We supply carp anglers through tackle shops and our own catalogue. They ask us for a remote-controlled bait boat that takes loose bait and a baited line out to a spot, drops both and comes back.

1. We expect to sell 150 a year.
2. It carries 5 kg of loose bait, at least 4.5 litres, on ponds and lakes.
3. The bait can be dropped in one go or in two halves at two spots. A full load is out within 3 seconds of the command. Pellets of 2 mm must not trickle out on the way.
4. It tows the baited line by a loop, against a drag of up to 20 N, and lets go on command.
5. Loaded, it makes at least 1 m/s, and it can turn on the spot.
6. It runs for two hours on 12 V, drawing about 100 W under way.
7. It is steered from the bank at up to 300 m on the 2.4 GHz band. It finds stored spots, reports the depth, and comes home by itself if the radio link is lost.
8. At night it lights the water ahead and can be seen from the bank.
9. With its aerial off it fits our carry bag, 850 x 550 x 350 mm inside. With batteries it weighs no more than 12 kg.
10. It is beached on gravel and driven through weed. Neither may reach the propulsion easily.
11. It works outdoors in rain and spray. If it fills with water it must stay afloat.
12. The batteries come out for charging at home with one common hand tool.
13. One switch on the outside cuts all power.

---

**What the brief comes to**

The boat weighs about 10 kg and carries 5 kg, so it must displace 15 litres. The bait weighs 49 N. It has to hang above the water and leave downward, clear of propellers and line. x runs aft from the hopper's middle, z up from the keel.

**Decisions**

1. **Two hulls, with the bait between them.** A single hull of the same plan would float at about 54 mm (15 l over 0.75 x 0.494 m, three quarters filled). A door hinged just above that waterline and swinging down 89 mm would end below the keel and strike the gravel. With two hulls the hopper opens into a tunnel whose roof is at z 134, and the doors hinge at z 154. I estimate a loaded draught of 121 mm amidships, which leaves 13 mm under the roof there and about 6 mm aft. That suits calm water at best.

2. **Two door leaves, not one.** A single leaf across the well would be about 180 mm long and would reach some 23 mm below the keel when open. Two leaves of 89.5 mm, opened by 80 degrees, stay 65 mm above it. They also give the two separate drops. A stainless divider, 1 mm thick, parts the well up to z 270, 2 mm under the brim. Ending at z 229, under the hopper's rod, it would part only 3.4 of the 5.4 litres, so the rod passes beside it. Above z 244 the divider is 216 mm long, 1.5 mm clear of the cover's throat at each end, and the cover lifts off over it. Its top edge is ground round, for hands reach in there. The leaves leave 1 mm at the divider and at each end, which holds back a 2 mm pellet. The divider's lower edge also reaches to (238 - 236) / 2 = 1 mm from the end walls; slits 1 mm wide free it from the bends above. Stopping short of the bends, 2.5 mm from the walls, it would leave a hole of about 2.5 x 3 mm at each end. I estimate that one full half beside an empty one bows the divider by about 0.5 mm. Sloping hoods cover the hinges.

3. **Doors that lock without current.**
   - Each leaf carries at most 24.5 N at about 49 mm from its hinge: 1.2 N m.
   - The link acts 17.7 mm from the hinge, so it carries 68 N.
   - With the 18 mm crank square to the link, the servo would have to hold 68 x 0.018 = 1.2 N m all the way out, above its 1 N m rating.
   - So the crank passes dead centre as the leaf shuts, and the link rests on a pillar. The bait then presses the link on to its stop with a lever of 1.6 mm. Opening starts against 0.11 N m plus friction; the servo stalls at 2 N m.
   - The swing is 140 degrees, about 0.5 s at 300 degrees/s.
   - The 8 mm door shaft is weakest at its 6 mm seal groove: 16 x 1,200 / (π x 6³) = 28 MPa in torsion, and at most 59 MPa in bending from the link's 68 N, 18 mm further aft. Both are low for stainless 303, which yields at about 240 MPa.

4. **Two propellers and no rudder.** One propeller with a rudder would sit in the tunnel, where bait and line fall. Two propellers 348 mm apart, each reversible, turn the boat on the spot.
   - At 0.05 N m and 6,500 rpm each takes 34 W, from a waterproof 540-size motor of 100 W that drives directly.
   - A 38 mm disc can give at most about 14 N from 34 W, and 22 N at the 0.1 N m peak.
   - The 4 mm shaft spans 198 mm between ball bearing and bush. Its first whirling speed is about 11,700 rpm dry; grease and the overhung propeller lower it.

5. **A greased stern tube that comes apart.** The shaft runs in a bronze bush at the wet end and a 624 ball bearing at the dry end, with a lip seal between bearing and grease. Going ahead, an acetal ring bears on the bush; going astern, a collar bears on the ball bearing. The seal housing slides on the tube with an O-ring, so seal and bearing can be changed without breaking a bond.

6. **A shroud that is also a skid.** The ring is 41 mm inside, which leaves 1.5 mm round the blades. Its bottom lies on the keel line and runs forward as a tongue into a foot let into the keel, so gravel and weed meet a continuous keel line. A strut centres the ring on the stern tube.

7. **A cover on two screws.** The packs come out for every charge, so the deckhouse closes with two M6 screws and one hex key. Between two screws the shell itself has to press the seal down, so the seal must be soft. A hollow profile takes about 20 N/m for each millimetre: 1.6 m x 20 x 4 mm = 128 N. A soft foam gasket seals the well. A ledge inside the deckhouse carries the profile and keeps the sides from spreading. Posts through the roof limit the squeeze.

8. **A pin for the line.** A 3 mm pin tip bridges a 4 mm notch in a tube at the stern, held on both sides: 20 N x 4 / 4 = 20 N mm, or 8 MPa. Sliding friction is about 4 N plus the O-ring. The micro servo gives 0.1 / 0.010 = 10 N at its rating. The notch's aft wall slopes at 45 degrees so that the loop slides off.

9. **Supply and control.**
   - Two packs of 11.1 V and 13 Ah hold 289 Wh. They stand in the hulls under the hatch.
   - Each feeds the board through a fuse and an ideal diode, so neither charges the other.
   - The main switch is rated at 25 A; both motors at peak take 14 A.
   - Each servo has its own 5 V converter, so a stalled door can't reset the autopilot.
   - The GPS with its compass stands high behind the well, away from the power leads. The aerial stands on the foredeck.
   - Looms run in clips along both sides of the well. The deckhouse lights hang on one plug with slack.

10. **Foam in six blocks and two battery cradles**, about 4.7 litres, placed in the hulls and high in the deckhouse. I estimate that without this foam the swamped boat would weigh about 3.5 kg under water.

**Making 150 a year**

- Hull, deck and deckhouse: ABS, 3 mm, vacuum-formed. Injection moulding would need three very large tools for 150 sets; laminate would need hand work on every shell. Forming asks for draft (3 degrees or more on the walls) and round edges. Openings and seats are routed afterwards.
- Hopper well: a laser-cut ABS strip, bent hot and welded. ABS bonds well to the ABS hull.
- Brackets, leaves and tray: aluminium 5052, laser-cut, bent where needed, anodised; the lamp's bracket is painted black.
- Shroud, hanger and strut: stainless 304, laser-cut, shaped and welded.
- Shafts, bushes and housings: turned. Motor and housing seats are reamed in line in the bent bracket.
- Skid foot and release-servo mount: printed ABS.
- Floats and cradles: routed closed-cell foam.
- Bought: motors, speed controllers, servos, propellers, packs, bearings, seals, sonar, autopilot, radio and lights.

**Putting it together**

1. Bond hanger pads, shaft logs and stern tubes into the hull; fit shrouds and skid feet.
2. Build each motor, coupling and housing on its bracket, slide it on to the tube and bond its pad where it lands.
3. Jam propeller and locknut on the shaft on the bench, since no spanner reaches them inside the shroud. Push the shaft in from astern and set 0.2 mm of end float.
4. Fit transducer, posts and hull floats.
5. Build the hopper with doors and servos on the bench, and bond it in.
6. Fit release servo, tray, battery cradles and loom, then bond on the deck with its fittings.
7. Strap in the packs, plug in the deckhouse and screw it down.

Service: two screws open the boat. A propeller comes out aft with its shaft after two set screws are slackened.

**Check against the brief**

1. 150 a year: met by the processes chosen; that is about three sets a week, and a shell is formed in minutes.
2. 5 kg: not shown yet in calm water, where the 6 mm under the roof aft rests on estimates, so mass and trim have to be worked out from weighed parts; missed on lakes with waves; the tunnel roof has too little clearance for them. The hulls must be taller, so that roof, doors and all above them rise; how far has to be worked out from the waves expected, within the 48 mm that the bag leaves (350 - 302), and it costs some weight and stability. Volume: met, about 5.4 litres to the brim.
3. Two drops: met, for about 5.3 litres. In the mouth, slots of 3 to 6 mm stay open at the divider's ends. Once one half is out, about 10 ml of the other can cross there: at each end a quarter cone, 21 mm high and 30 mm in radius. Pellets: met at the drawn sizes, with gaps of about 1 mm, and 1 + 0.5 = 1.5 mm where the divider bows. The 0.5 mm left must also cover the shafts' play and the hot-bent well's tolerance, which has yet to be set. Empty in 3 s: doors open in about 0.5 s; the bait's fall is to be tested.
4. Line: the pin is strong enough, at 8 MPa; towing against 20 N and release under load are to be tested. At their rating both propellers give less than 2 x 14 = 28 N, from which the hull's drag comes off. Whether 20 N remains has to be worked out first from the propeller's thrust curve; if not, propellers and shrouds must grow, and the hull's bottom above them must rise, for the 45 mm shroud already fills the 46 mm there.
5. 1 m/s and turning: to be tested.
6. 12 V, two hours: met by calculation. 68 W at the shafts at 80 % efficiency, plus 14 W of electronics and lights, is about 100 W; 289 / 100 = 2.9 h.
7. Radio reach, homing and depth: equipment fitted; to be tested.
8. Lights: one spotlight and four position lights fitted; visibility to be tested.
9. Bag: met, 750 x 494 x 302 mm with the lamp level. Mass: met, about 10 kg.
10. Gravel and weed: shroud and skid fitted; to be tested.
11. Rain and swamping: to be tested. Swamped and empty, the boat has about 4.7 - 3.5 = 1.2 kg of lift to spare, less the foam's own weight. The bait's weight under water isn't in that sum; if it comes to more, the floats must be larger.
12. Batteries: met, one hex key.
13. Switch: met for everything that draws current; the packs' leads, the board's input and one lead to the switch stay live.

Trade-offs I accept:
- There is no charging socket, so the cover comes off for every charge.
- There is no drain plug; water is emptied through the hatch.
- Changing a propeller also means opening the boat.
- With two screws the cover seal depends on the shell's stiffness. I expect 2.2 mm of squeeze at the worst place once the ABS has crept.
- The acetal thrust ring runs at about 2.4 m/s and depends on grease and water; its life is to be tested. At 14 N it bears 14 / 54 x 2.4 = 0.6 MPa m/s, where plain acetal stands about 0.1 dry; if it wears too fast, a bearing-grade plastic must replace it.

Open point, not yet in the model that follows:
- Clearance for waves: holds up release, and the forming tools with it.

design.py (build123d, millimetres) builds the pieces and their assembly, and ends with product, the parts list, where each made piece names the folder of its shop programs. Its other words: bodies: what moves as one, the first standing still; joins: how the copies of a body hold; joints: a tree, each at 0 in the pose drawn; stops: copies that meet at the end of a range; loops: pins that close a linkage; cables: drawn only; order: each copy with the way it comes from, and how far; show: about six seconds of the product at work; beside: lies by the product; carries: the load of its use; yearly: how many are made in a year; spec: the ratings, loads, sizes and flows of such a product; drives: what moves each axis; tools: tool points with their payload; balances: it walks, flies, swims or balances. Part 1 of 3:

FILE: design.py
"""Big Dropper: a radio-controlled bait catamaran with two propellers, a two-leaf hopper and a line release.

x points aft from the middle of the hopper, y to starboard, z up from the keel.
"""
import functools
import math

from build123d import *


# Shells
WALL = 3
BOND = 0.1  # bond line
SEAM = 0.3  # the narrowest gap between hull and deck; it opens downward, and is gunned full of polyurethane
OVERRUN = 22  # the forming tools run on past the trim line
SKIRT_Z, KNUCKLE_Z, DECK_Z = 134, 153, 174
RIM_Z, ROOF_Z, ROOF_EDGE_R = 146, 134, 7  # the hull's rim and the tunnel's roof
TUNNEL_Y, TUNNEL_DRAFT, TUNNEL_EDGE_R = 113, 3, 7  # amidships the tunnel's walls stand nearly upright, for buoyancy
DECK_POST_D, DECK_POST_AT = 15, (230, 90)  # four posts on the tunnel's roof seat the deck
SKIRT_DRAFT, HULL_DRAFT, HOUSE_DRAFT = 3, 7, 3
DECK_BEVEL, DECK_EDGE_R, DECK_CORNER_R = 21, 9, 11
BOW_X, BOW_DROP, BOW_DROP_X = -407, 13, -272
BRIDGE_FORE, BRIDGE_AFT, BRIDGE_R, STERN_X = -270, 281, 6, 343
# Starboard hull at the skirt's lower edge, from the bow round the outside and back through the tunnel: x, y, corner radius
SPONSON = [(-433, 177, 16), (-330, 219, 480), (-200, 245, 700), (20, 248, 1900), (STERN_X, 229, 18), (STERN_X, 105, 18),
           (130, TUNNEL_Y, 600), (-216, TUNNEL_Y, 60), (-335, 138, 200)]
BILGE_R, FOREFOOT_R = 12, 15
RAMP_FORE, RAMP_AFT, RAMP_R, COUNTER_Z = 75, 250, 160, 46  # the keel rises over the propeller
COAMING, COAMING_R, COAMING_Z, COAMING_EDGE_R, COAMING_ROOT_R = (432, 400), 12, 193, 7, 2
HATCH, HATCH_R = (412, 380), 8
NOSE_SET, NOSE_W, NOSE_R, NOSE_EDGE_R, NOSE_ROOT_R = 0.6, 46, 14, 6, 3  # boss for the line release
HOUSE_Z, HOUSE_KNUCKLE_Z, HOUSE_TOP_Z = 178, 204, 272  # the deckhouse's edge hangs clear of the deck
HOUSE_BASE, HOUSE_TOP, HOUSE_CORNER_R, HOUSE_EDGE_R = (448, 416), (326, 300), 13, 7
MOUTH, MOUTH_R, MOUTH_EDGE_R = (226, 200), 9, 6
LIP, LIP_DRAFT, LIP_CURL, THROAT, THROAT_R = 26, 4, 1.5, (219, 193), 5.5
NICHE_X, NICHE_Z, NICHE_W, NICHE_DRAFT, NICHE_R, NICHE_EDGE_R = -135, 222, 84, 12, 22, 6
POD_X, POD_Y, POD_Z, POD_SIZE, POD_R, POD_EDGE_R, POD_ROOT_R, POD_DRAFT = 195, 127, 263, (44, 30, 32), 12, 7, 4, 5

# Clearance holes
M3_HOLE, M4_HOLE, M5_HOLE, M6_HOLE = 3.4, 4.5, 5.5, 6.6

# Cover seals and screws
# Two screws close the cover, so the seal on the coaming is a hollow profile that takes little force: about 20 N/m for each mm of squeeze
COVER_GASKET, BULB, BULB_WALL, BULB_SQUEEZE, BULB_VENT = (416, 384), 10, 1.2, 4, 2  # middle line; D-profile 10 x 10
LEDGE_Z, LEDGE_INSIDE, LEDGE_R, LEDGE_GAP = COAMING_Z + BULB - BULB_SQUEEZE, (404, 372), 11, 2  # it carries the seal and keeps the deckhouse's sides from spreading
FOAM_T, FOAM_SQUEEZE = 8, 3  # the gasket on the well, of soft closed-cell EPDM sponge
WELL_GASKET, WELL_GASKET_R, WELL_GASKET_W = (261, 235), 16.5, 12
STUD_X, STUD_Y = -6, 125
RUBBER_D, RUBBER_T, CUP_D, CUP_TOP_D, CUP_H, CUP_RIM = 24, 2, 20, 13, 4.5, 2
POST_D, POST_HOLE, RUBBER_SET = 12, 13, 1.7  # the washer stands on a post, which limits the squeeze
HEAD_SEAL_D, HEAD_SEAL_DEPTH = 8.6, 0.8  # O-ring 6 x 1
COVER_BRACKET_Z, COVER_BRACKET_W, COVER_BRACKET_LEGS, COVER_BRACKET_T = 261, 36, (28, 118.5), 4
COVER_BOLT_Z, COVER_BOLT_PITCH = 240, 22
COVER_FOOT_Z, CLINCH_HOLE, WAVE_T = 149, 8.75, 0.5

# Hopper
WELL, WELL_R = (238, 212), 5
WELL_X, WELL_Y, WELL_TOP = WELL[0] / 2 + WALL, WELL[1] / 2 + WALL, HOUSE_TOP_Z - WALL - FOAM_T + FOAM_SQUEEZE
WELL_GAP = 0.8  # between the well and the roof's opening, gunned full from below
PAD_T, COLLAR, COLLAR_R, COLLAR_GAP = 5, (262, 234), 4, 1
COLLAR_T = 4  # the bush nuts turn just above it
GUSSET_R = 24  # the roof's opening has wide corners, on which the well stands
ROD_D, ROD_Y, ROD_Z, ROD_TAP, ROD_DRILL = 8, -5, 234, 11, 14  # it passes the divider on the port side
DIVIDER_T, DIVIDER_Z, DIVIDER_FLANGE, DIVIDER_SLOPE = 1, (160, 244), 46, 43
DIVIDER_KEEL = (236, 150)  # length and lower edge of the part that reaches down between the leaves
DIVIDER_SLIT = (1.5, 1)  # length and width of the slits that free this part from the bends
DIVIDER_CREST = (216, 270)  # length and upper edge of the part that stands in the mouth; the cover's throat lifts off over it
DIVIDER_BOLTS = [(16, 208), (16, 170)]
PLUG_X, PLUG_Z, PLUG_HOLE = 86, 232, 10  # blanked lead-through for the bait spreader

# Doors and their linkage
HINGE_Y, HINGE_Z, DOOR_SWING = 91, 154, 80
LEAF_T, LEAF_L, LEAF_REACH, LEAF_HEEL, LEAF_LIP, LEAF_SCREWS = 2, 236, 89.5, 5, 9, (-96, -32, 32, 96)
LEAF_PLAY = 0.5  # round the flanges of the bushes
HOOD_W, HOOD_T, HOOD_SLOPE, HOOD_PLAY = 36, 2, 50, 0.5  # it sheds the bait past the hinge
HINGE_D, HINGE_FLAT, HINGE_ENDS, HINGE_FLAT_END = 8, 2, (-127, 139), 116.5
HINGE_GROOVE_X, HINGE_GROOVE_D, HINGE_GROOVE_W = 122, 6, 2  # O-ring 6 x 1.5
BUSH_D, BUSH_PITCH, BUSH_BORE, BUSH_L, BUSH_FLANGE_D, BUSH_FLANGE_T = 14, 1.5, 8.2, 12.5, 19, 1.5
BUSH_PLAIN, END_BUSH_L, END_BUSH_DEPTH = 3.5, 15, 10.5
BUSH_NUT, BUSH_SEAL_T, BUSH_SEAL_SET = (21, 7), 1.2, 1
BUSH_X = WELL[0] / 2 - BUSH_SEAL_SET  # the seal lies under the flange, on the wet side
LEVER_R, LEVER_T, LEVER_HUB, LEVER_W, LEVER_BORE = 25, 8, 10, 8, 8.03
LEVER_X = HINGE_ENDS[1] - LEVER_T
LINK_L, LINK_W, LINK_T, LINK_EYE = 50, 9, 2, 4.03
PIVOT_D, PIVOT_L, PIVOT_THREAD = 3.97, 2.5, 3.5  # shoulder 4 f9
CRANK_R, CRANK_Y, CRANK_Z, OVER_CENTRE = 18, 41, 174, 6
PILLAR_D, PILLAR_L, PILLAR_TOP_Z, PILLAR_BORE = 10, 30, 207, 4.2
PILLAR_SEAT, PILLAR_SPIGOT, PILLAR_SPIGOT_L = 6, 6.03, 2.5  # pressed into the servo bracket
SERVO_PLATE_T, SERVO_PLATE_W, SERVO_PLATE_Z = 3, 132, (151, 214)
SERVO_BODY, SERVO_HOLES, SERVO_OFFSET = (40, 20), (48, 10), 10  # standard servo
SERVO_X = WELL_X + PILLAR_L + SERVO_PLATE_T
MAST_W, MAST_Z, MAST_REACH = 36, 251, 30  # the shelf of the GPS
HORN_Z = 13.5  # from a servo's flange to the face of its horn

# Line release
RELEASE_Z, RELEASE_D, RELEASE_L, NOTCH_AT, NOTCH_W, NOTCH_TOP = 161, 16, 26, 18, 4, 3.5
SPOT_W, SPOT_R, SPOT_DEPTH = 17, 5, 0.6  # a routed flat seats the tube square on the drafted boss
NOTCH_SLOPE = 45  # from the pin's axis down, the aft wall runs out so that the loop slides off
SPIGOT_D, SPIGOT_L, GUIDE_D, GUIDE_END, TIP_HOLE = 12, 20, 6.2, 10, 3.2
PIN_D, PIN_TIP_D, PIN_ENDS, PIN_SHOULDER, PIN_FLAT, PIN_FLAT_END = 6, 3, (-5, 63), 48, 2, 7
PIN_GROOVE_AT, PIN_GROOVE_D, PIN_GROOVE_W, PIN_STROKE = 36, 4.6, 1.5, 10  # O-ring 4.5 x 1
MICRO_X, MICRO_Y, MICRO_CRANK = 184, 10, 10
MICRO_BODY, MICRO_HOLES, MICRO_OFFSET, MOUNT = (23, 12), 28, 5.5, (38, 22)  # low micro servo

# Drives
PROP_Y, PROP_Z = 174, 22.5
SHROUD_X, SHROUD_D, SHROUD_WALL, SHROUD_L = 275, 45, 2, 32
TONGUE_ANGLE, TONGUE_ROOT, TONGUE_ROOT_R = 45, 16, 20
TONGUE_TIP_X, TONGUE_TIP_ANGLE, TONGUE_TAPER = 102, 25, 50
SKID_ENDS, SKID_W, SKID_NOSE, SKID_CHAMFER, SKID_PLAY = (56, 124), 24, 1.2, 3, 0.2  # the foot's nose is let into the keel, flush with it
SKID_SCREWS, SKID_HOLE, SKID_SINK, SKID_INSERT = (109, 118), 2.9, 5.6, (3.5, 4)  # countersunk M2.5; hole and length of its insert
HANGER_ENDS, HANGER_W, HANGER_END_W, HANGER_T, HANGER_PITCH = (-16, 37), 64, 28, 3, 53
HANGER_SKIM, HANGER_PAD, HANGER_INSERT = 0.3, (20, 63, 10), (5, 6)  # the seat is faced true to the hull's inside; hole and length of an M4 insert
STRUT_X, STRUT_L, STRUT_T, STRUT_EYE, STRUT_CURL = 261, 10, 1.5, 10.3, 300  # it centres the shroud on the stern tube
PROP_D, PROP_PITCH, PROP_HUB_D, PROP_HUB_L, PROP_TAP = 38, 36, 9, 21, 14
BLADE = [(3.5, 9, 2), (8, 14, 1.6), (12, 16, 1.3), (16, 13, 1), (17.9, 7.5, 0.8), (PROP_D / 2 - 0.1, 2.5, 0.6)]  # radius, chord, thickness
MOTOR_X, MOTOR_D, MOTOR_L, MOTOR_PILOT, MOTOR_HOLES, MOTOR_SHAFT, MOTOR_SHAFT_L = 30, 36, 52, 13, 25, 3.175, 15.5  # 540 size
BRACKET_T, BRACKET_W, BRACKET_FOOT, BRACKET_LEG, BRACKET_TOP, BRACKET_SHELF = 3, 44, 40, 38, 56, 46
FOOT_SCREW_AT, FOOT_PITCH, PAD_L, INSERT_HOLE, DRIVER_HOLE = 13, 30, 20, 4, 6  # the pad lies ahead of the keel's ramp
COUPLING_X, COUPLING_D, COUPLING_L, COUPLING_SCREW = MOTOR_X + 5, 14, 22, 4.5
SHAFT_X, SHAFT_D, SHAFT_L, SHAFT_THREAD, SHAFT_FLAT, SHAFT_FLAT_L = MOTOR_X + 16.5, 4, 246, 17, 1.5, 18.5
JOURNAL_D = SHAFT_D - 0.01  # ground to f6, it slides through the ball bearing by hand and floats in it
SHAFT_LEAD, SHAFT_LEAD_ANGLE, SHAFT_RUN_OUT = 2, 20, 15  # the cone and the ramp behind the flat open the seal's lip as the shaft goes in
RING_D, RING_L, RING_NOSE_D, RING_NOSE_L = 12, 6, 6.5, 1  # shaft collar
SPACER_D, SPACER_L, END_FLOAT = 10, 2.5, 0.2  # thrust ring
HOUSING_X, HOUSING_D, HOUSING_L = MOTOR_X + BRACKET_FOOT - BRACKET_T, 20, 29
HOUSING_SEAT, HOUSING_PLAY = 16, 0.05  # in the motor's bracket
FLANGE_D, FLANGE_T, FLANGE_SCREW_R, GREASE_AT = 32, 3, 13, 15
BEARING_D, BEARING_W, SEAT_D, RELIEF_D, RELIEF_L = 13, 5, 12.99, 11, 0.5  # bearing 624 in an M7 seat
WEB_T, WEB_BORE = 1.5, 4.4  # it backs the seal up to its lip against the grease gun
GLAND_D, GLAND_L, GLAND_LEAD, SEAL_W = 9, 3.2, 1.3, 3  # lip seal 4 x 9 x 3
SOCKET_D, SOCKET_L = 10.2, 10  # it slides on the stern tube
SOCKET_GROOVE_AT, SOCKET_GROOVE_D, SOCKET_GROOVE_W = HOUSING_L - 4, 12.3, 2  # O-ring 10 x 1.5
TUBE_D, TUBE_BORE, TUBE_LEAD, TUBE_ENDS = 10, 8, 1.5, (HOUSING_X + HOUSING_L - SOCKET_L, SHROUD_X - 3)  # its wide bore lets the grease pass at low pressure
STERN_SEAT, STERN_BUSH_D, STERN_BUSH_L, STERN_FLANGE_T = 8.2, 8.23, 10, 2
GREASE_WAY_W, GREASE_WAY_SPAN, GREASE_WAY_DEPTH = 2, 6.2, 1  # two grooves through the bush and out across its thrust face
SLOT_ENDS, SLOT_W = (124, 188), 16
LOG, LOG_R = (92, 28, 22), 4
LOG_POCKET, LOG_POCKET_AT = (34, 12, 4.5), -7  # round the tube's way out, filled with the bedding

# Supply, buoyancy and electronics
PACK, PACK_X, PACK_Y = (72, 42, 150), -163, 165  # each stands on end under the hatch, and lifts straight out
XT60, XT60_NOSE, XT60_GRIP, PACK_SOCKET_Y = (16, 8, 22), (13.6, 6.4, 8), 0.04, 14.5  # each pack has its socket on top, beside the strap
PACK_LEAD_D, PACK_LEAD_PITCH = 3.5, 4
CRADLE, CRADLE_R, CRADLE_FLOOR, POCKET_R, STRAP_W, STRAP_T = (104, 56, 70), 14, 10, 8, 20, 1.5
KEEL_Y, FLOAT_R, FLOAT_TOP, BOW_FLOAT_T, STERN_FLOAT_T = 177, 8, 140, 40, 70
BOW_FLOAT = [(-282, WALL), (-335, FLOAT_TOP), (-220, FLOAT_TOP), (-220, WALL)]
SWITCH_BAY_Z = 108  # here the stern float leaves room for a hand under the main switch
STERN_FLOAT = [(106, 160), (155, 160), (175, SWITCH_BAY_Z), (295, SWITCH_BAY_Z), (300, FLOAT_TOP), (327, FLOAT_TOP), (317, COUNTER_Z + WALL + HANGER_PAD[2])]
ROOF_FLOAT, ROOF_FLOAT_NOTCH, ROOF_FLOAT_RISE = (280, 64, 35), (60, 22), 3  # it lies above the middle of the slope, clear of the ledge
SOUNDER_X, SOUNDER_D = -54, 28
BOARD, BOARD_T, BOARD_X, BOARD_Y, BOARD_R = (190, 68), 1.6, -170, -39, 3
BOARD_HOLES = [(u, v) for u in (0, 91, -91) for v in (-30, 30)]  # the first four carry the lid
LID, LID_NOTCH, LID_T, LID_SPACER = (101, 70), (27, 50), 2, 35
TRAY, TRAY_X, TRAY_T, DAMPER = (74, 274), BOARD_X, 2, (20, 20, 3)
TRAY_Z = ROOF_Z + WALL + DAMPER[2]
STANDOFF_L, STANDOFF_HOLE = 8, 4.2
CLIP, CLIP_X, CLIP_Z = (24, 20, 8), 70, 164
ROOF_CLIP, ROOF_CLIP_X, ROOF_CLIP_Y = (7, 7, 10), 70, 143  # the aft lights' leads run outboard of the cover brackets
SPLITTER, SPLITTER_AT = (22, 30, 10), (-143, -80)

# Deck fittings
LAMP_X, LAMP_Z, LAMP_RISE, LAMP_DIP, LAMP_LUG = -177, 259, 9, 4, 17
LAMP_D, LAMP_RIM, LAMP_NECK, LAMP_TAIL, LAMP_TAIL_D, LAMP_CAP_T = 68, -38, -8, 30, 27, 2
LAMP_BASE, LAMP_BRACKET_T, LAMP_EAR_R, LAMP_BOLT_X, LAMP_BOLT_PITCH = (-28, 12), 2, 8, -20, 14
LAMP_TOE, LAMP_TOE_W, LAMP_TOE_R = 10, 28, 5  # the bracket's base runs on ahead of its ears
LAMP_LEAD_X, LAMP_LEAD_HOLE, LAMP_LEAD_GRIP = -157, 6, 2.4  # the grommet squeezes the 3 mm lead
LIGHT_Z, LIGHT_D = 251, 6
ANTENNA_AT, ANTENNA_L, SMA_HOLE = (-262, 180), 195, 6.5  # SMA bulkhead socket
SWITCH_AT, SWITCH_HOLE, PILOT_AT, PILOT_HOLE = (264, 164), 12.2, (264, 191), 8.2
PILOT_Z = DECK_Z + 0.8  # on its squeezed seal
HANDSET, HANDSET_AT, HANDSET_YAW, HANDSET_LEAN = (156, 146, 46), (-321, -341), -38, 22


def tan(degrees):
    return math.tan(math.radians(degrees))


def polar(centre, radius, degrees):
    return (centre[0] + radius * math.cos(math.radians(degrees)), centre[1] + radius * math.sin(math.radians(degrees)))


def bearing_of(a, b):
    """The direction from one point to another, in degrees."""
    return math.degrees(math.atan2(b[1] - a[1], b[0] - a[0]))


def elbow(a, near, b, far):
    """The point left of the line a to b that lies near from a and far from b."""
    span = math.dist(a, b)
    return polar(a, near, bearing_of(a, b) + math.degrees(math.acos((near**2 + span**2 - far**2) / (2 * near * span))))


# Places that follow from the sizes
RAMP = bearing_of((RAMP_FORE, 0), (RAMP_AFT, COUNTER_Z))
HINGE, CRANK = (HINGE_Y, HINGE_Z), (CRANK_Y, CRANK_Z)
CRANK_PIN = polar(CRANK, CRANK_R, -OVER_CENTRE)
LEVER_PIN = elbow(CRANK_PIN, LINK_L, HINGE, LEVER_R)
LEVER_ANGLE = bearing_of(HINGE, LEVER_PIN)
CRANK_SWING = round(bearing_of(CRANK, elbow(CRANK, CRANK_R, polar(HINGE, LEVER_R, LEVER_ANGLE + DOOR_SWING), LINK_L)) + OVER_CENTRE - 0.5)
STOP_PILLAR = polar(CRANK_PIN, (LINK_W + PILLAR_D) / 2, bearing_of(CRANK_PIN, LEVER_PIN) - 90)  # the link rests on it, past dead centre
PILLARS = [(side * STOP_PILLAR[0], z) for z in (STOP_PILLAR[1], PILLAR_TOP_Z) for side in (-1, 1)]
SERVO_SCREWS = [(side * CRANK_Y + v * SERVO_HOLES[1] / 2, CRANK_Z + SERVO_OFFSET + u * SERVO_HOLES[0] / 2) for side in (-1, 1) for u in (-1, 1) for v in (-1, 1)]
RELEASE_X = BRIDGE_AFT - NOSE_SET - (RELEASE_Z - SKIRT_Z) * tan(SKIRT_DRAFT) - SPOT_DEPTH
MICRO_SWING = math.degrees(math.asin(PIN_STROKE / 2 / MICRO_CRANK))
MICRO_RANGE = round(2 * MICRO_SWING) - 1
MICRO_PIN = polar((MICRO_X, MICRO_Y), MICRO_CRANK, MICRO_SWING - 90)
PIN_X = MICRO_PIN[0] + math.sqrt(LINK_L**2 - MICRO_PIN[1] ** 2)
MICRO_Z = RELEASE_Z + PIN_FLAT - HORN_Z
LIGHT_X = POD_X - (LIGHT_Z - POD_Z + POD_SIZE[2]) * tan(POD_DRAFT)
SIDES = (-1, 1)  # port, starboard
HALVES = (0, 180)  # the turns of a frame's two halves
CORNERS = [(end, side) for end in SIDES for side in SIDES]
BASE = (Align.CENTER, Align.CENTER, Align.MIN)
X, Y, Z = Vector(1, 0, 0), Vector(0, 1, 0), Vector(0, 0, 1)


# Sketch helpers

def at_z(z):
    return Plane.XY.offset(z)


def put(at, z_dir=Z, x_dir=None):
    """The place of a piece whose z points along z_dir."""
    return Plane(origin=at, x_dir=x_dir or (X if abs(z_dir.X) < 0.01 else Y), z_dir=z_dir).location


def shrunk(corners, inset, least=0):
    """A clockwise outline of (u, v, radius) moved inward by inset; outer corners keep a radius of least."""
    moved = []
    for k, (u, v, r) in enumerate(corners):
        a = (Vector(u, v) - Vector(*corners[k - 1][:2])).normalized()
        b = (Vector(*corners[(k + 1) % len(corners)][:2]) - Vector(u, v)).normalized()
        p = Vector(u, v) + Vector(a.Y + b.Y, -a.X - b.X) * (inset / (1 + a.dot(b)))
        moved.append((p.X, p.Y, max(r - inset, least) if a.cross(b).Z < 0 else r + inset))
    return moved


def rounded(corners, plane=Plane.XY):
    """The face inside a polygon of (u, v) or (u, v, corner radius); a long sweep tightens to fit its sides."""
    points, radii, count = [Vector(*c[:2]) for c in corners], [c[2] if len(c) > 2 else 0 for c in corners], len(corners)
    ways = [(points[(k + 1) % count] - points[k]).normalized() for k in range(count)]
    legs = [radii[k] * tan(ways[k - 1].get_angle(ways[k]) / 2) for k in range(count)]
    for k in range(count):
        j = (k + 1) % count
        sweep, other = (k, j) if radii[k] > radii[j] else (j, k)
        legs[sweep] = max(min(legs[sweep], (points[j] - points[k]).length - 0.5 - legs[other]), 0)
    edges = []
    for k in range(count):
        j = (k + 1) % count
        if legs[k]:
            edges.append(Edge.make_tangent_arc(points[k] - ways[k - 1] * legs[k], ways[k - 1], points[k] + ways[k] * legs[k]))
        edges.append(Edge.make_line(points[k] + ways[k] * legs[k], points[j] - ways[k] * legs[j]))
    return plane * Face(Wire(edges))


def folded(path, thickness, plane=Plane.XZ):
    """The section of a bent strip: the sheet lies left of the path, and bends with an inner radius of its thickness."""
    points = [Vector(*p) for p in path]
    ways = [(b - a).normalized() for a, b in zip(points, points[1:])]
    near, far = [], []
    for p, a, b in zip(points, ways[:1] + ways, ways + ways[-1:]):
        q, turn = p + Vector(-a.Y - b.Y, a.X + b.X) * (thickness / (1 + a.dot(b))), a.cross(b).Z
        near.append((p.X, p.Y, 0 if abs(turn) < 1e-9 else thickness * (2 if turn > 0 else 1)))
        far.append((q.X, q.Y, 0 if abs(turn) < 1e-9 else thickness * (1 if turn > 0 else 2)))
    return rounded(near + far[::-1], plane)


def half_section(points):
    """The face that a round piece is revolved from: (radius, z) or (radius, z, corner radius)."""
    return rounded(points, Plane.XZ)


def bore(place, diameter, start, end):
    """The room of a plain hole along a place's z."""
    return place * Solid.make_cylinder(diameter / 2, end - start, at_z(start))


def edges_at(part, z):
    return part.edges().filter_by(lambda e: abs(e.bounding_box().min.Z - z) + abs(e.bounding_box().max.Z - z) < 0.01)


def creases(part, above=-math.inf, below=math.inf):
    """The edges between two heights at which two faces meet at an angle."""
    sides = {}
    for face in part.faces():
        for edge in face.edges():
            sides.setdefault(edge, []).append(face)
    return [e for e, f in sides.items() if len(f) == 2 and above < (e @ 0.5).Z < below and f[0].normal_at(e @ 0.5).get_angle(f[1].normal_at(e @ 0.5)) > 5]


def drafted(centre, size, radius, z, to, draft, edge_radius):
    """A block with round corners that has its size at height z, and narrows by the draft to a rounded end at another height."""
    with BuildPart(mode=Mode.PRIVATE) as block:
        with BuildSketch(at_z(z)):
            with Locations(centre):
                RectangleRounded(*size, radius)
        extrude(amount=abs(to - z), dir=(0, 0, math.copysign(1, to - z)), taper=draft)
        fillet(edges_at(block.part, to), edge_radius)
    return block.part


def slab(size, radius, z, to, centre=(0, 0)):
    """An upright block with round corners between two heights."""
    with BuildPart(mode=Mode.PRIVATE) as block:
        with BuildSketch(at_z(z)):
            with Locations(centre):
                RectangleRounded(*size[:2], radius)
        extrude(amount=to - z)
    return block.part


# The skin: each body is a shell filled in, or with a wall the room inside it

def deck_plan():
    """Both hulls and the bridge between them, clockwise."""
    meet = lambda a, b, x: (x, a[1] + (b[1] - a[1]) * (x - a[0]) / (b[0] - a[0]), BRIDGE_R)
    half = [meet(*SPONSON[7:9], BRIDGE_FORE), SPONSON[8], *SPONSON[:6], meet(*SPONSON[5:7], BRIDGE_AFT)]
    return half + [(x, -y, r) for x, y, r in half[::-1]]


def hull_inset(z):
    """How far the hull's side lies inside the skirt's lower edge at a height."""
    return WALL + SEAM + (RIM_Z - SKIRT_Z) * tan(SKIRT_DRAFT) + (RIM_Z - z) * tan(HULL_DRAFT)


@functools.cache
def hull_body(wall=0):
    low, top, roof, slide = -1, RIM_Z + (OVERRUN if wall else 1), ROOF_Z + wall, wall * tan(RAMP / 2)
    keel = [(-500, wall), (RAMP_FORE - slide, wall, RAMP_R - wall), (RAMP_AFT - slide, COUNTER_Z + wall, RAMP_R + wall), (400, COUNTER_Z + wall), (400, -50), (-500, -50)]
    bridge = [(BRIDGE_FORE + hull_inset(top) + wall, top), (BRIDGE_AFT - hull_inset(top) - wall, top),
              (BRIDGE_AFT - hull_inset(roof) - wall, roof, ROOF_EDGE_R - wall), (BRIDGE_FORE + hull_inset(roof) + wall, roof, ROOF_EDGE_R - wall)]
    rim = shrunk(SPONSON, hull_inset(RIM_Z) + wall)
    fuller = (RIM_Z - low) * (tan(HULL_DRAFT) - tan(TUNNEL_DRAFT))
    foot = shrunk([(x, y - fuller * (y == TUNNEL_Y), r) for x, y, r in SPONSON], hull_inset(low) + wall, FOREFOOT_R - wall)
    beyond = [tuple(f + (r - f) * (top - low) / (RIM_Z - low) for f, r in zip(*pair)) for pair in zip(foot, rim)]
    with BuildPart(mode=Mode.PRIVATE) as side:
        loft([rounded(foot, at_z(low)), rounded(beyond, at_z(top))], ruled=True)
        extrude(rounded(keel, Plane.XZ), amount=300, both=True, mode=Mode.SUBTRACT)
        fillet(creases(side.part, below=ROOF_Z), BILGE_R - wall)
    with BuildPart(mode=Mode.PRIVATE) as body:
        add(side.part)
        mirror(side.part, Plane.XZ)
        extrude(rounded(bridge, Plane.XZ), amount=160, both=True)
        fillet(creases(body.part, below=top - 0.1), TUNNEL_EDGE_R + wall)
    return body.part


@functools.cache
def deck_body(wall=0):
    low, top = SKIRT_Z - (OVERRUN if wall else 1), DECK_Z - wall
    bevel = math.degrees(math.atan2(DECK_BEVEL, DECK_Z - KNUCKLE_Z))
    knuckle = KNUCKLE_Z - wall / 2
    inset = lambda z: wall + (z - SKIRT_Z) * tan(SKIRT_DRAFT)
    levels = [(low, inset(low), 0), (knuckle, inset(knuckle), 0), (DECK_Z + 1, inset(knuckle) + (DECK_Z + 1 - knuckle) * tan(bevel), DECK_CORNER_R - wall / 3)]
    with BuildPart(mode=Mode.PRIVATE) as body:
        loft([rounded(shrunk(deck_plan(), by, least), at_z(z)) for z, by, least in levels], ruled=True)
        # The foredecks fall toward the bows
        with BuildSketch(Plane.XZ):
            with BuildLine():
                flat = Line((400, top), (BOW_DROP_X, top))
                sheer = TangentArc(flat @ 1, (BOW_X, top - BOW_DROP), tangent=(-1, 0))
                Polyline(sheer @ 1, (BOW_X, 250), (400, 250), flat @ 0)
            make_face()
        extrude(amount=300, both=True, mode=Mode.SUBTRACT)
        fillet(creases(body.part, above=KNUCKLE_Z + 1), DECK_EDGE_R - wall)
        fillet(creases(body.part, above=SKIRT_Z), DECK_EDGE_R - wall)
        add(drafted((0, 0), [v - 2 * wall for v in COAMING], COAMING_R - wall, DECK_Z - 5, COAMING_Z - wall, SKIRT_DRAFT, COAMING_EDGE_R - wall))
        fillet(creases(body.part, above=SKIRT_Z), COAMING_ROOT_R + wall)
        add(drafted((BRIDGE_AFT - NOSE_SET - NOSE_W / 2, 0), (NOSE_W - 2 * wall,) * 2, NOSE_R - wall, SKIRT_Z, top - NOSE_SET, SKIRT_DRAFT, NOSE_EDGE_R - wall))
        fillet(creases(body.part, above=SKIRT_Z + 1), NOSE_ROOT_R + wall)
    return body.part


@functools.cache
def house_body(wall=0):
    low = HOUSE_Z - (OVERRUN + wall if wall else 1)

    def steps(base, crown):
        side = lambda z: base / 2 - (z - HOUSE_Z) * tan(HOUSE_DRAFT)
        half = [(crown / 2, HOUSE_TOP_Z, 0), (side(HOUSE_KNUCKLE_Z), HOUSE_KNUCKLE_Z, 0), (side(low), low, 0)]
        return shrunk(half + [(-u, z, r) for u, z, r in half[::-1]], wall)[:3]

    with BuildPart(mode=Mode.PRIVATE) as body:
        for (x, z, _), (y, _, _) in zip(*map(steps, HOUSE_BASE, HOUSE_TOP)):
            with BuildSketch(at_z(z)):
                RectangleRounded(2 * x, 2 * y, HOUSE_CORNER_R - wall)
        loft(ruled=True)
        fillet(creases(body.part, above=HOUSE_Z), HOUSE_EDGE_R - wall)
        # Hopper mouth
        add(drafted((0, 0), [v + 2 * wall for v in MOUTH], MOUTH_R + wall, HOUSE_TOP_Z + 1, HOUSE_TOP_Z - LIP + WALL - wall, LIP_DRAFT, LIP_CURL + wall), mode=Mode.SUBTRACT)
        fillet(creases(body.part, above=HOUSE_Z), MOUTH_EDGE_R - wall)
        # Niche for the spotlight
        add(drafted((NICHE_X - 75, 0), (150 + 2 * wall, NICHE_W + 2 * wall), NICHE_R + wall, HOUSE_TOP_Z + 1, NICHE_Z - wall, NICHE_DRAFT, NICHE_EDGE_R + wall), mode=Mode.SUBTRACT)
        fillet(creases(body.part, above=HOUSE_Z), NICHE_EDGE_R - wall)
        # Pods for the position lights
        for end, side in CORNERS:
            add(drafted((end * (POD_X - POD_SIZE[0] / 2), side * POD_Y), [v - 2 * wall for v in POD_SIZE[:2]], POD_R - wall, POD_Z - POD_SIZE[2], POD_Z - wall, POD_DRAFT, POD_EDGE_R - wall))
        fillet(creases(body.part, above=HOUSE_Z), POD_ROOT_R + wall)
    return body.part


# Holes that are drilled in the shells: place (z points out of the shell), diameter

LIGHT_PLACES = [put((end * LIGHT_X, side * POD_Y, LIGHT_Z), Vector(end, 0, tan(POD_DRAFT))) for end, side in CORNERS]
HANGER_X, HANGER_Z = SHROUD_X + SHROUD_L / 2, COUNTER_Z + HANGER_SKIM
HANGER_PLACES = [put((HANGER_X, side * PROP_Y + v * HANGER_PITCH / 2, HANGER_Z), -Z) for side, v in CORNERS]
HANGER_SEAT = (STERN_X - SHROUD_X - HANGER_ENDS[0] + 4, HANGER_W + 2)  # it runs out at the transom
SKID_SEAT_X, SKID_SEAT = SKID_ENDS[0] - SKID_PLAY, (SKID_W + 2 * SKID_PLAY,) * 2  # it runs out on the keel's ramp
LAMP_BOLTS = [put((LAMP_X + LAMP_BOLT_X, side * LAMP_BOLT_PITCH / 2, NICHE_Z)) for side in SIDES]
STUDS = [put((STUD_X, side * STUD_Y, HOUSE_TOP_Z)) for side in SIDES]
RELEASE_SEAT = put((RELEASE_X, 0, RELEASE_Z), X, Z)
SPOT, SPOT_AT, SPOT_Z = (4 * SPOT_R, SPOT_W + 2 * SPOT_R), (RELEASE_X + 2 * SPOT_R, 0), RELEASE_Z - SPOT_W / 2
HULL_HOLES = [(p, M4_HOLE) for p in HANGER_PLACES]
DECK_HOLES = [(put((*ANTENNA_AT, DECK_Z)), SMA_HOLE), (put((*SWITCH_AT, DECK_Z)), SWITCH_HOLE), (put((*PILOT_AT, DECK_Z)), PILOT_HOLE),
              (RELEASE_SEAT, SPIGOT_D + 2 * BOND)]
HOUSE_HOLES = ([(p, POST_HOLE) for p in STUDS] + [(p, M4_HOLE) for p in LAMP_BOLTS] + [(p, LIGHT_D + 2 * BOND) for p in LIGHT_PLACES]
               + [(put((LAMP_LEAD_X, 0, NICHE_Z)), LAMP_LEAD_HOLE)])
ROOF_OPENING = (2 * (WELL_X + WELL_GAP), 2 * (WELL_Y + WELL_GAP))


def make_hull():
    with BuildPart() as hull:
        add(hull_body())
        add(hull_body(WALL), mode=Mode.SUBTRACT)
        split(bisect_by=at_z(RIM_Z), keep=Keep.BOTTOM)
        add(slab(ROOF_OPENING, GUSSET_R, ROOF_Z - 2, RIM_Z), mode=Mode.SUBTRACT)
        add([slab(HANGER_SEAT, 4, COUNTER_Z - WALL, HANGER_Z, (STERN_X - HANGER_SEAT[0] / 2, side * PROP_Y)) for side in SIDES], mode=Mode.SUBTRACT)
        add([slab(SKID_SEAT, 4, -1, SKID_NOSE, (SKID_SEAT_X + SKID_SEAT[0] / 2, side * PROP_Y)) for side in SIDES], mode=Mode.SUBTRACT)
        with BuildSketch(at_z(-1)):
            with Locations([(sum(SLOT_ENDS) / 2, side * PROP_Y) for side in SIDES]):
                SlotOverall(SLOT_ENDS[1] - SLOT_ENDS[0], SLOT_W)
            with Locations((SOUNDER_X, -KEEL_Y)):
                Circle(SOUNDER_D / 2 + BOND)
        extrude(amount=COUNTER_Z, mode=Mode.SUBTRACT)
        add([bore(p, d, -2 * WALL, 1) for p, d in HULL_HOLES], mode=Mode.SUBTRACT)
    return hull.part


def make_deck():
    with BuildPart() as deck:
        add(deck_body())
        add(deck_body(WALL), mode=Mode.SUBTRACT)
        split(bisect_by=at_z(SKIRT_Z), keep=Keep.TOP)
        add(slab(HATCH, HATCH_R, DECK_Z, COAMING_Z + 1), mode=Mode.SUBTRACT)
        add([bore(p, d, -2 * WALL, 1) for p, d in DECK_HOLES], mode=Mode.SUBTRACT)
        add(slab(SPOT, SPOT_R, SPOT_Z, DECK_Z, SPOT_AT), mode=Mode.SUBTRACT)
    return deck.part


def make_deck_post():
    """It stands between the insides of roof and deck, which are both the forming tools' faces."""
    with BuildPart() as post:
        Cylinder(DECK_POST_D / 2, DECK_Z - ROOF_Z - 2 * WALL, align=BASE)
        chamfer(post.edges().filter_by(GeomType.CIRCLE).sort_by(Axis.Z)[-1], 1)
    return post.part


def make_deckhouse():
    with BuildPart() as house:
        add(house_body())
        add(house_body(WALL), mode=Mode.SUBTRACT)
        split(bisect_by=at_z(HOUSE_Z), keep=Keep.TOP)
        add(slab(THROAT, THROAT_R, HOUSE_Z, HOUSE_TOP_Z), mode=Mode.SUBTRACT)
        add([bore(p, d, -2 * WALL, 1) for p, d in HOUSE_HOLES], mode=Mode.SUBTRACT)
    return house.part


# Cover

def frame(size, radius, inside, inside_radius, thickness):
    with BuildPart() as ring:
        with BuildSketch():
            RectangleRounded(*size, radius)
            RectangleRounded(*inside, inside_radius, mode=Mode.SUBTRACT)
        extrude(amount=thickness)
    return ring.part


def half_frame(size, radius, inside, inside_radius, thickness, gap):
    """Two sides of a frame. Each half is pushed against its own two walls, whatever their size, and adhesive fills the gaps at its ends."""
    (x, y), (u, v) = ([side / 2 for side in pair] for pair in (size, inside))
    with BuildPart() as half:
        extrude(rounded([(gap - x, v), (u, v, inside_radius), (u, gap - v), (x, gap - v), (x, y, radius), (gap - x, y, radius)]), amount=thickness, dir=Z)
    return half.part


def make_cover_ledge():
    """It is bonded inside the deckhouse, up against the knuckle."""
    inset = WALL + BOND + (LEDGE_Z + WALL - HOUSE_Z) * tan(HOUSE_DRAFT)
    return half_frame([v - 2 * inset for v in HOUSE_BASE], LEDGE_R, LEDGE_INSIDE, WALL, WALL, LEDGE_GAP)


def make_cover_gasket():
    """Four lengths, mitred and glued, drawn as the bulb sits, flattened on the coaming. The adhesive back lies at z = 0; the bulb breathes through a hole on the dry side."""
    (x, y), height = (v / 2 for v in COVER_GASKET), BULB - BULB_SQUEEZE + BULB_WALL / 3
    with BuildPart() as gasket:
        with BuildLine() as path:
            Polyline((0, y), (x, y), (x, -y), (-x, -y), (-x, y), close=True)
        for wall, mode in ((0, Mode.ADD), (BULB_WALL, Mode.SUBTRACT)):
            with BuildSketch(Plane.YZ):
                with Locations((y, -height / 2)):
                    SlotOverall(BULB + BULB_SQUEEZE / 2 - 2 * wall, height - 2 * wall)
                if not wall:
                    with Locations((y, -height / 4)):
                        Rectangle(BULB, height / 2)
            sweep(path=path.wire(), transition=Transition.RIGHT, mode=mode)
        add(bore(put((x, 0, -height / 2), -X), BULB_VENT, 0, BULB), mode=Mode.SUBTRACT)
    return gasket.part


def make_well_gasket():
    return frame(WELL_GASKET, WELL_GASKET_R, [v - 2 * WELL_GASKET_W for v in WELL_GASKET], WELL_GASKET_R - WELL_GASKET_W, FOAM_T)


def make_rubber_washer():
    with BuildPart() as washer:
        Cylinder(RUBBER_D / 2, RUBBER_T, align=BASE)
        Hole(POST_D / 2 - 0.2)  # it grips the post
    return washer.part


POST_L = HOUSE_TOP_Z + RUBBER_SET - COVER_BRACKET_Z


def make_cover_washer():
    hole, post = M6_HOLE / 2, POST_D / 2
    with BuildPart() as washer:
        revolve(half_section([(hole, -POST_L), (post - 0.5, -POST_L), (post, 0.5 - POST_L), (post, 0), (CUP_D / 2, 0), (CUP_D / 2, CUP_RIM), (CUP_TOP_D / 2, CUP_H), (hole, CUP_H)]), Axis.Z)
        with Locations((0, 0, CUP_H)):
            Hole(HEAD_SEAL_D / 2, HEAD_SEAL_DEPTH)
    return washer.part


COVER_BOLT_PLACES = [(-COVER_BOLT_PITCH / 2, COVER_BOLT_Z), (COVER_BOLT_PITCH / 2, COVER_BOLT_Z), (0, COVER_FOOT_Z)]
COVER_BRACKET_PATH = [(COVER_BRACKET_LEGS[0], 0), (0, 0), (0, -COVER_BRACKET_LEGS[1])]


def make_cover_bracket():
    """Its leg runs down to the foot of the well, where the wall is stiff."""
    with BuildPart() as bracket:
        extrude(folded(COVER_BRACKET_PATH, COVER_BRACKET_T), amount=COVER_BRACKET_W / 2, both=True)
        fillet(bracket.edges().filter_by(Axis.Z).group_by(Axis.X)[-1] + bracket.edges().filter_by(Axis.X).group_by(Axis.Z)[0], 4)
        with Locations((STUD_Y - WELL_Y, 0, 0)):
            Hole(CLINCH_HOLE / 2)
        with Locations([put((0, u, z - COVER_BRACKET_Z), -X) for u, z in COVER_BOLT_PLACES]):
            Hole(M4_HOLE / 2)
    return bracket.part


# Hopper

def make_hopper_well():
    """One strip, bent hot round a form and welded shut. Its origin lies on the keel line."""
    with BuildPart() as well:
        with BuildSketch(at_z(ROOF_Z)):
            RectangleRounded(2 * WELL_X, 2 * WELL_Y, WELL_R + WALL)
            RectangleRounded(*WELL, WELL_R, mode=Mode.SUBTRACT)
        extrude(amount=WELL_TOP - ROOF_Z)
        with Locations([(end * WELL_X, side * WELL_Y, ROOF_Z) for end, side in CORNERS]):  # shoulders
            Box(2 * GUSSET_R, 2 * GUSSET_R, WALL, align=BASE, mode=Mode.SUBTRACT)
        with BuildSketch(Plane.YZ):
            with Locations([(side * HINGE_Y, HINGE_Z) for side in SIDES]):
                Circle(BUSH_D / 2 + BOND)
            with Locations((ROD_Y, ROD_Z), *DIVIDER_BOLTS):
                Circle(M4_HOLE / 2)
        extrude(amount=WELL_X, both=True, mode=Mode.SUBTRACT)
        with BuildSketch(Plane.YZ):
            with Locations(PILLARS):
                Circle(M4_HOLE / 2)
        extrude(amount=WELL_X, mode=Mode.SUBTRACT)
        with BuildSketch(Plane.XZ):
            with Locations([(STUD_X + u, z) for u, z in COVER_BOLT_PLACES]):
                Circle(M4_HOLE / 2)
        extrude(amount=WELL_Y, both=True, mode=Mode.SUBTRACT)
        with Locations(put((PLUG_X, -WELL_Y, PLUG_Z), -Y)):
            Hole(PLUG_HOLE / 2, WALL)
    return well.part


def make_well_collar():
    """Both halves are bonded to the well on the bench, level with its shoulders, and come down on the roof as a flange."""
    return half_frame(COLLAR, COLLAR_R, (2 * (WELL_X + BOND), 2 * (WELL_Y + BOND)), WELL_R + WALL - 1, COLLAR_T, COLLAR_GAP)


def make_hinge_hood():
    """Its upper edge, which meets the well's wall, lies on the x axis; the corners clear the well's."""
    with BuildPart() as hood:
        with BuildSketch() as strip:
            Rectangle(WELL[0] - 2 * HOOD_PLAY, HOOD_W, align=(Align.CENTER, Align.MAX))
            fillet(strip.vertices().group_by(Axis.Y)[-1], math.ceil(WELL_R / math.cos(math.radians(HOOD_SLOPE))))
        extrude(amount=HOOD_T)
    return hood.part


def make_hopper_rod():
    """It has an M4 thread in each end."""
    with BuildPart() as rod:
        Cylinder(ROD_D / 2, WELL[0], align=BASE)
        chamfer(rod.edges().filter_by(GeomType.CIRCLE), 0.4)
        for z, way in ((0, Z), (WELL[0], -Z)):
            add([bore(put((0, 0, z), way), 4, 0, ROD_TAP), bore(put((0, 0, z), way), 3.3, 0, ROD_DRILL)], mode=Mode.SUBTRACT)
    return rod.part


def make_pillar():
    """One screw passes through bracket, pillar and wall."""
    r, hole, spigot, top = PILLAR_D / 2, PILLAR_BORE / 2, PILLAR_SPIGOT / 2, PILLAR_L + PILLAR_SPIGOT_L
    with BuildPart() as pillar:
        revolve(half_section([(hole, 0), (r, 0), (r, PILLAR_L - 0.3), (r - 0.3, PILLAR_L), (spigot, PILLAR_L), (spigot, top - 0.3), (spigot - 0.3, top), (hole, top)]), Axis.Z)
    return pillar.part


DIVIDER_PATH = [(-WELL[0] / 2, DIVIDER_FLANGE), (-WELL[0] / 2, -DIVIDER_T / 2), (WELL[0] / 2, -DIVIDER_T / 2), (WELL[0] / 2, DIVIDER_FLANGE)]


def make_divider():
    """Its top edge is ground round, for hands reach into the mouth."""
    low, top = DIVIDER_Z
    reach, crest = DIVIDER_CREST[0] / 2, DIVIDER_CREST[1]
    with BuildPart() as divider:
        extrude(folded(DIVIDER_PATH, DIVIDER_T, at_z(low)), amount=top - low, dir=Z)
        outline = [(-5, low), (DIVIDER_FLANGE, low, 3), (DIVIDER_FLANGE, top - DIVIDER_SLOPE, 3), (6, top), (-5, top)]
        extrude(rounded(outline, Plane.YZ), amount=WELL_X, both=True, mode=Mode.INTERSECT)
        with Locations((0, 0, DIVIDER_KEEL[1])):
            Box(DIVIDER_KEEL[0], DIVIDER_T, low - DIVIDER_SLIT[1] - DIVIDER_KEEL[1], align=BASE)
            Box(DIVIDER_KEEL[0] - 2 * DIVIDER_SLIT[0], DIVIDER_T, low - DIVIDER_KEEL[1], align=BASE)
        extrude(rounded([(-reach, top), (reach, top), (reach, crest, 5), (-reach, crest, 5)], Plane.XZ), amount=DIVIDER_T / 2, both=True)
        with BuildSketch(Plane.YZ):
            with Locations(DIVIDER_BOLTS):
                Circle(M4_HOLE / 2)
        extrude(amount=WELL_X, both=True, mode=Mode.SUBTRACT)
    return divider.part


LEAF_PATH = [(-LEAF_HEEL, HINGE_FLAT), (LEAF_REACH - LEAF_T, HINGE_FLAT), (LEAF_REACH - LEAF_T, HINGE_FLAT - LEAF_LIP)]


def make_door_leaf():
    """Its hinge is the y axis."""
    with BuildPart() as leaf:
        extrude(folded(LEAF_PATH, LEAF_T), amount=LEAF_L / 2, both=True)
        with Locations([(0, end * BUSH_X, 0) for end in SIDES]):  # room for the bushes
            Box(BUSH_FLANGE_D + 2 * LEAF_PLAY, 2 * (BUSH_FLANGE_T + LEAF_PLAY), BUSH_FLANGE_D, mode=Mode.SUBTRACT)
        fillet(leaf.edges().filter_by(Axis.Z).group_by(Axis.X)[0] + leaf.edges().filter_by(Axis.X).group_by(Axis.Z)[0], 2)
        with Locations([(0, y, HINGE_FLAT + LEAF_T) for y in LEAF_SCREWS]):
            Hole(M3_HOLE / 2)
    return leaf.part


def make_door_shaft():
    """Along z, with the flats for leaf and lever toward +x."""
    r, (fore, aft), neck = HINGE_D / 2, HINGE_ENDS, HINGE_GROOVE_D / 2
    near, far = HINGE_GROOVE_X - HINGE_GROOVE_W / 2, HINGE_GROOVE_X + HINGE_GROOVE_W / 2
    with BuildPart() as shaft:
        revolve(half_section([(0, fore), (r - 0.6, fore), (r, fore + 0.6), (r, near), (neck, near), (neck, far), (r, far), (r, aft - 0.6), (r - 0.6, aft), (0, aft)]), Axis.Z)
        for start, end in ((-HINGE_FLAT_END, HINGE_FLAT_END), (LEVER_X + 0.5, aft)):
            with Locations((HINGE_FLAT, 0, start)):
                Box(r, HINGE_D, end - start, align=(Align.MIN, Align.CENTER, Align.MIN), mode=Mode.SUBTRACT)
        with Locations([put((HINGE_FLAT, 0, z), X) for z in LEAF_SCREWS]):
            Hole(1.5)
    return shaft.part


def bush(length, floor):
    """Flange below z = 0, M14 x 1.5 above it."""
    r, hole, flange = BUSH_D / 2, BUSH_BORE / 2, BUSH_FLANGE_D / 2
    inside = [(0, length), (0, floor), (hole, floor)] if floor else [(hole + 0.5, length), (hole, length - 0.5)]
    with BuildPart() as body:
        revolve(half_section([(hole, 0.5 - BUSH_FLANGE_T), (hole + 0.5, -BUSH_FLANGE_T), (flange, -BUSH_FLANGE_T), (flange, 0), (r, 0), (r, length - 1), (r - 1, length), *inside]), Axis.Z)
    return body.part


def make_door_bush():
    return bush(BUSH_L, None)


def make_end_bush():
    return bush(END_BUSH_L, END_BUSH_DEPTH)


LEVER_TIP = polar((0, 0), LEVER_R, LEVER_ANGLE)

def make_door_lever():
    """The set screw comes from +y; turned over, it serves the other door."""
    with BuildPart() as lever:
        with BuildSketch() as outline:
            RectangleRounded(2 * LEVER_HUB, 2 * LEVER_HUB, LEVER_HUB - 3)
            SlotCenterPoint(Vector(*LEVER_TIP) / 2, LEVER_TIP, LEVER_W)
            fillet(outline.vertices().sort_by_distance(polar((0, 0), LEVER_HUB + 1, LEVER_ANGLE))[:2], 2)
        extrude(amount=LEVER_T / 2, both=True)
        Hole(LEVER_BORE / 2)
        with Locations(LEVER_TIP):
            Hole(1.5)
        add(bore(put((0, 0, 0), Y), 4, 0, LEVER_HUB + 1), mode=Mode.SUBTRACT)
    return lever.part


def make_link():
    with BuildPart() as link:
        with BuildSketch():
            SlotCenterPoint((LINK_L / 2, 0), (LINK_L, 0), LINK_W)
            with Locations((0, 0), (LINK_L, 0)):
                Circle(LINK_EYE / 2, mode=Mode.SUBTRACT)
        extrude(amount=LINK_T / 2, both=True)
    return link.part


SERVO_BRACKET_PATH = [(0, SERVO_PLATE_Z[0]), (0, MAST_Z), (-MAST_REACH, MAST_Z)]


def make_servo_bracket():
    """Its aft face, which takes the servos, lies at x = 0."""
    low, top = SERVO_PLATE_Z
    half = [(SERVO_PLATE_W / 2, low, 5), (SERVO_PLATE_W / 2, top, 5), (MAST_W / 2, top, 6), (MAST_W / 2, MAST_Z + 1, 0)]
    with BuildPart() as bracket:
        extrude(folded(SERVO_BRACKET_PATH, SERVO_PLATE_T), amount=SERVO_PLATE_W / 2, both=True)
        extrude(rounded(half + [(-y, z, r) for y, z, r in half[::-1]], Plane.YZ), amount=MAST_REACH, both=True, mode=Mode.INTERSECT)
        fillet(bracket.edges().filter_by(Axis.Z).group_by(Axis.X)[0], 3)
        with BuildSketch(Plane.YZ):
            with Locations([(side * CRANK_Y, CRANK_Z + SERVO_OFFSET) for side in SIDES]):
                RectangleRounded(SERVO_BODY[1] + 0.8, SERVO_BODY[0] + 0.8, 1)
            with Locations(PILLARS):
                Circle(PILLAR_SEAT / 2)
            with Locations(SERVO_SCREWS):
                Circle(1.5)
        extrude(amount=-SERVO_PLATE_T, mode=Mode.SUBTRACT)
    return bracket.part


# Line release

def make_release_tube():
    """The shoulder lies at z = 0; the notch for the line's loop opens toward -x."""
    r, s, g, t = RELEASE_D / 2, SPIGOT_D / 2, GUIDE_D / 2, TIP_HOLE / 2
    with BuildPart() as tube:
        revolve(half_section([(g + 0.6, -SPIGOT_L), (s - 0.6, -SPIGOT_L), (s, 0.6 - SPIGOT_L), (s, 0), (r, 0), (r, RELEASE_L - 1), (r - 1, RELEASE_L),
                              (t, RELEASE_L), (t, GUIDE_END), (g, GUIDE_END), (g, 0.6 - SPIGOT_L)]), Axis.Z)
        fore, aft = NOTCH_AT - NOTCH_W / 2, NOTCH_AT + NOTCH_W / 2
        notch = [(NOTCH_TOP, fore), (NOTCH_TOP, aft), (0, aft), (-RELEASE_D, aft + RELEASE_D * tan(NOTCH_SLOPE)), (-RELEASE_D, fore)]
        extrude(rounded(notch, Plane.XZ), amount=RELEASE_D, both=True, mode=Mode.SUBTRACT)
    return tube.part


def make_release_pin():
    """The link's pivot stands on the x axis."""
    r, t, neck, (heel, tip) = PIN_D / 2, PIN_TIP_D / 2, PIN_GROOVE_D / 2, PIN_ENDS
    near, far = PIN_GROOVE_AT - PIN_GROOVE_W / 2, PIN_GROOVE_AT + PIN_GROOVE_W / 2
    with BuildPart() as pin:
        revolve(half_section([(0, heel), (r, heel), (r, near), (neck, near), (neck, far), (r, far), (r, PIN_SHOULDER - 0.5), (r - 0.5, PIN_SHOULDER),
                              (t, PIN_SHOULDER), (t, tip - 0.6), (t - 0.6, tip), (0, tip)]), Axis.Z)
        with Locations((PIN_FLAT, 0, heel)):
            Box(r, PIN_D, PIN_FLAT_END - heel, align=(Align.MIN, Align.CENTER, Align.MIN), mode=Mode.SUBTRACT)
        with Locations(put((PIN_FLAT, 0, 0), X)):
            Hole(1.5)
    return pin.part


def make_servo_mount():
    height = MICRO_Z - ROOF_Z - WALL
    with BuildPart() as mount:
        with BuildSketch():
            RectangleRounded(*MOUNT, 4)
            Rectangle(MICRO_BODY[0] + 0.6, MICRO_BODY[1] + 0.6, mode=Mode.SUBTRACT)
        extrude(amount=height)
        with Locations([(end * MICRO_HOLES / 2, 0, height) for end in SIDES]):
            Hole(0.85, 7)
        with Locations((0, MOUNT[1] / 2, 4)):  # way out for the servo's lead
            Box(6, MOUNT[1] / 2, height, align=BASE, mode=Mode.SUBTRACT)
    return mount.part


# Drives

def tongue_angle(z):
    """Half the angle that the shroud's tongue spans at a distance ahead of the ring: it flares out at its root."""
    flare = TONGUE_ROOT_R - math.sqrt(TONGUE_ROOT_R**2 - max(TONGUE_ROOT - z, 0) ** 2)
    return TONGUE_ANGLE + math.degrees(2 * flare / (SHROUD_D - SHROUD_WALL))


TONGUE_L = SHROUD_X - TONGUE_TIP_X
TONGUE_HOLES = [put((-SHROUD_D / 2, 0, x - SHROUD_X), -X) for x in SKID_SCREWS]


def make_shroud():
    """A ring whose bottom runs forward as a skid, to lead weed under the propeller. Its +x looks up."""
    def wedge(z, angle):
        rays = [polar((0, 0), SHROUD_D, 180 + angle * k) for k in (-1, 0, 1)]
        return rounded([(0, 0), *rays], at_z(-z))

    with BuildPart() as shroud:
        Cylinder(SHROUD_D, SHROUD_L, align=BASE)
        loft([wedge(z, tongue_angle(z)) for z in (TONGUE_ROOT * k / 6 for k in range(7))])
        loft([wedge(TONGUE_ROOT, TONGUE_ANGLE), wedge(TONGUE_L - TONGUE_TAPER, TONGUE_ANGLE), wedge(TONGUE_L, TONGUE_TIP_ANGLE)], ruled=True)
        add(sleeve(SHROUD_D - 2 * SHROUD_WALL, SHROUD_D, -TONGUE_L - 1, SHROUD_L), mode=Mode.INTERSECT)
        with Locations(TONGUE_HOLES):
            CounterSinkHole(SKID_HOLE / 2, SKID_SINK / 2, 2 * SHROUD_WALL, counter_sink_angle=90)
    return shroud.part


HANGER_DROP = HANGER_Z - HANGER_T - PROP_Z  # from its underside to the shaft


def make_hanger():
    """The shroud's top sinks into the window, and is welded along both its edges. The ring begins at x = 0."""
    (fore, aft), middle = HANGER_ENDS, SHROUD_L / 2
    window = 2 * math.sqrt((SHROUD_D / 2) ** 2 - HANGER_DROP**2)
    half = [(fore, HANGER_END_W / 2, 5), (middle - 8, HANGER_W / 2, 5), (middle + 8, HANGER_W / 2, 5), (aft, HANGER_END_W / 2, 5)]
    with BuildPart() as hanger:
        with BuildSketch():
            add(rounded((half + [(x, -y, r) for x, y, r in half[::-1]])[::-1]))
            with Locations((middle, 0)):
                Rectangle(SHROUD_L + 0.6, window, mode=Mode.SUBTRACT)
                with GridLocations(0, HANGER_PITCH, 1, 2):
                    Circle(M4_HOLE / 2, mode=Mode.SUBTRACT)
        extrude(amount=HANGER_T)
    return hanger.part


def make_strut():
    """A strip, edge on to the flow, that is curled round the stern tube. Its +x looks up."""
    inner, outer = STRUT_EYE / 2, STRUT_EYE / 2 + STRUT_T
    with BuildPart() as strut:
        with BuildSketch(Plane.YZ):
            with Locations((inner, 0)):
                Rectangle(STRUT_T, STRUT_L, align=Align.MIN)
        revolve(axis=Axis.Z, revolution_arc=STRUT_CURL)
        with Locations((0, inner, 0)):
            Box(HANGER_DROP, outer - inner, STRUT_L, align=Align.MIN)
    return strut.part


def make_hanger_pad():
    """It holds the inserts for the hanger's screws in blind holes, so that no screw lets water in."""
    with BuildPart() as pad:
        add(slab(HANGER_PAD, 4, 0, HANGER_PAD[2]))
        add([bore(Pos(0, side * HANGER_PITCH / 2), HANGER_INSERT[0], 0, HANGER_INSERT[1] + 1) for side in SIDES], mode=Mode.SUBTRACT)
    return pad.part


def on_ramp(x, lift=0):
    """A point of the keel's ramp, or so far inside it."""
    return (x, (x - RAMP_FORE) * tan(RAMP) + lift / math.cos(math.radians(RAMP)))


def make_skid_foot():
    """It carries the keel line on to the shroud's tongue, whose tip is screwed into its rebate, so that no edge faces forward. x and z are the boat's."""
    fore, aft = SKID_ENDS
    with BuildPart() as foot:
        with Locations((fore, 0, 0)):
            Box(aft - fore, SKID_W, on_ramp(aft - SKID_CHAMFER)[1], align=(Align.MIN, Align.CENTER, Align.MIN))
        chamfer(foot.edges().filter_by(Axis.Z).group_by(Axis.X)[0], SKID_CHAMFER)
        with BuildSketch(Plane.XZ):  # the keel above the seat
            add(rounded([(0, 0), (RAMP_FORE, 0, RAMP_R), on_ramp(RAMP_AFT), (0, COUNTER_Z)]))
            split(bisect_by=Plane.XZ.offset(-SKID_NOSE), keep=Keep.BOTTOM)
        extrude(amount=SKID_W, both=True, mode=Mode.SUBTRACT)
        add(put((0, 0, PROP_Z), X) * sleeve(SHROUD_D - 2 * SHROUD_WALL, 2 * SHROUD_D, TONGUE_TIP_X - SKID_PLAY, SHROUD_X), mode=Mode.SUBTRACT)
        add([bore(Pos(x, 0, SHROUD_WALL), SKID_INSERT[0], 0, SKID_INSERT[1] + 1.5) for x in SKID_SCREWS], mode=Mode.SUBTRACT)
    return foot.part


def on_log(side):
    """The inside of the keel's ramp, over the middle of the slot."""
    x, z = on_ramp((sum(SLOT_ENDS) - WALL * math.sin(math.radians(RAMP))) / 2, WALL)
    return Location((x, side * PROP_Y, z), (0, -RAMP, 0))


LOG_SPIGOT = ((SLOT_ENDS[1] - SLOT_ENDS[0] - 2 * BOND) / math.cos(math.radians(RAMP)) - WALL * tan(RAMP), SLOT_W - 2 * BOND)
LOG_AXIS = on_log(0).inverse() * put((0, 0, PROP_Z), X)
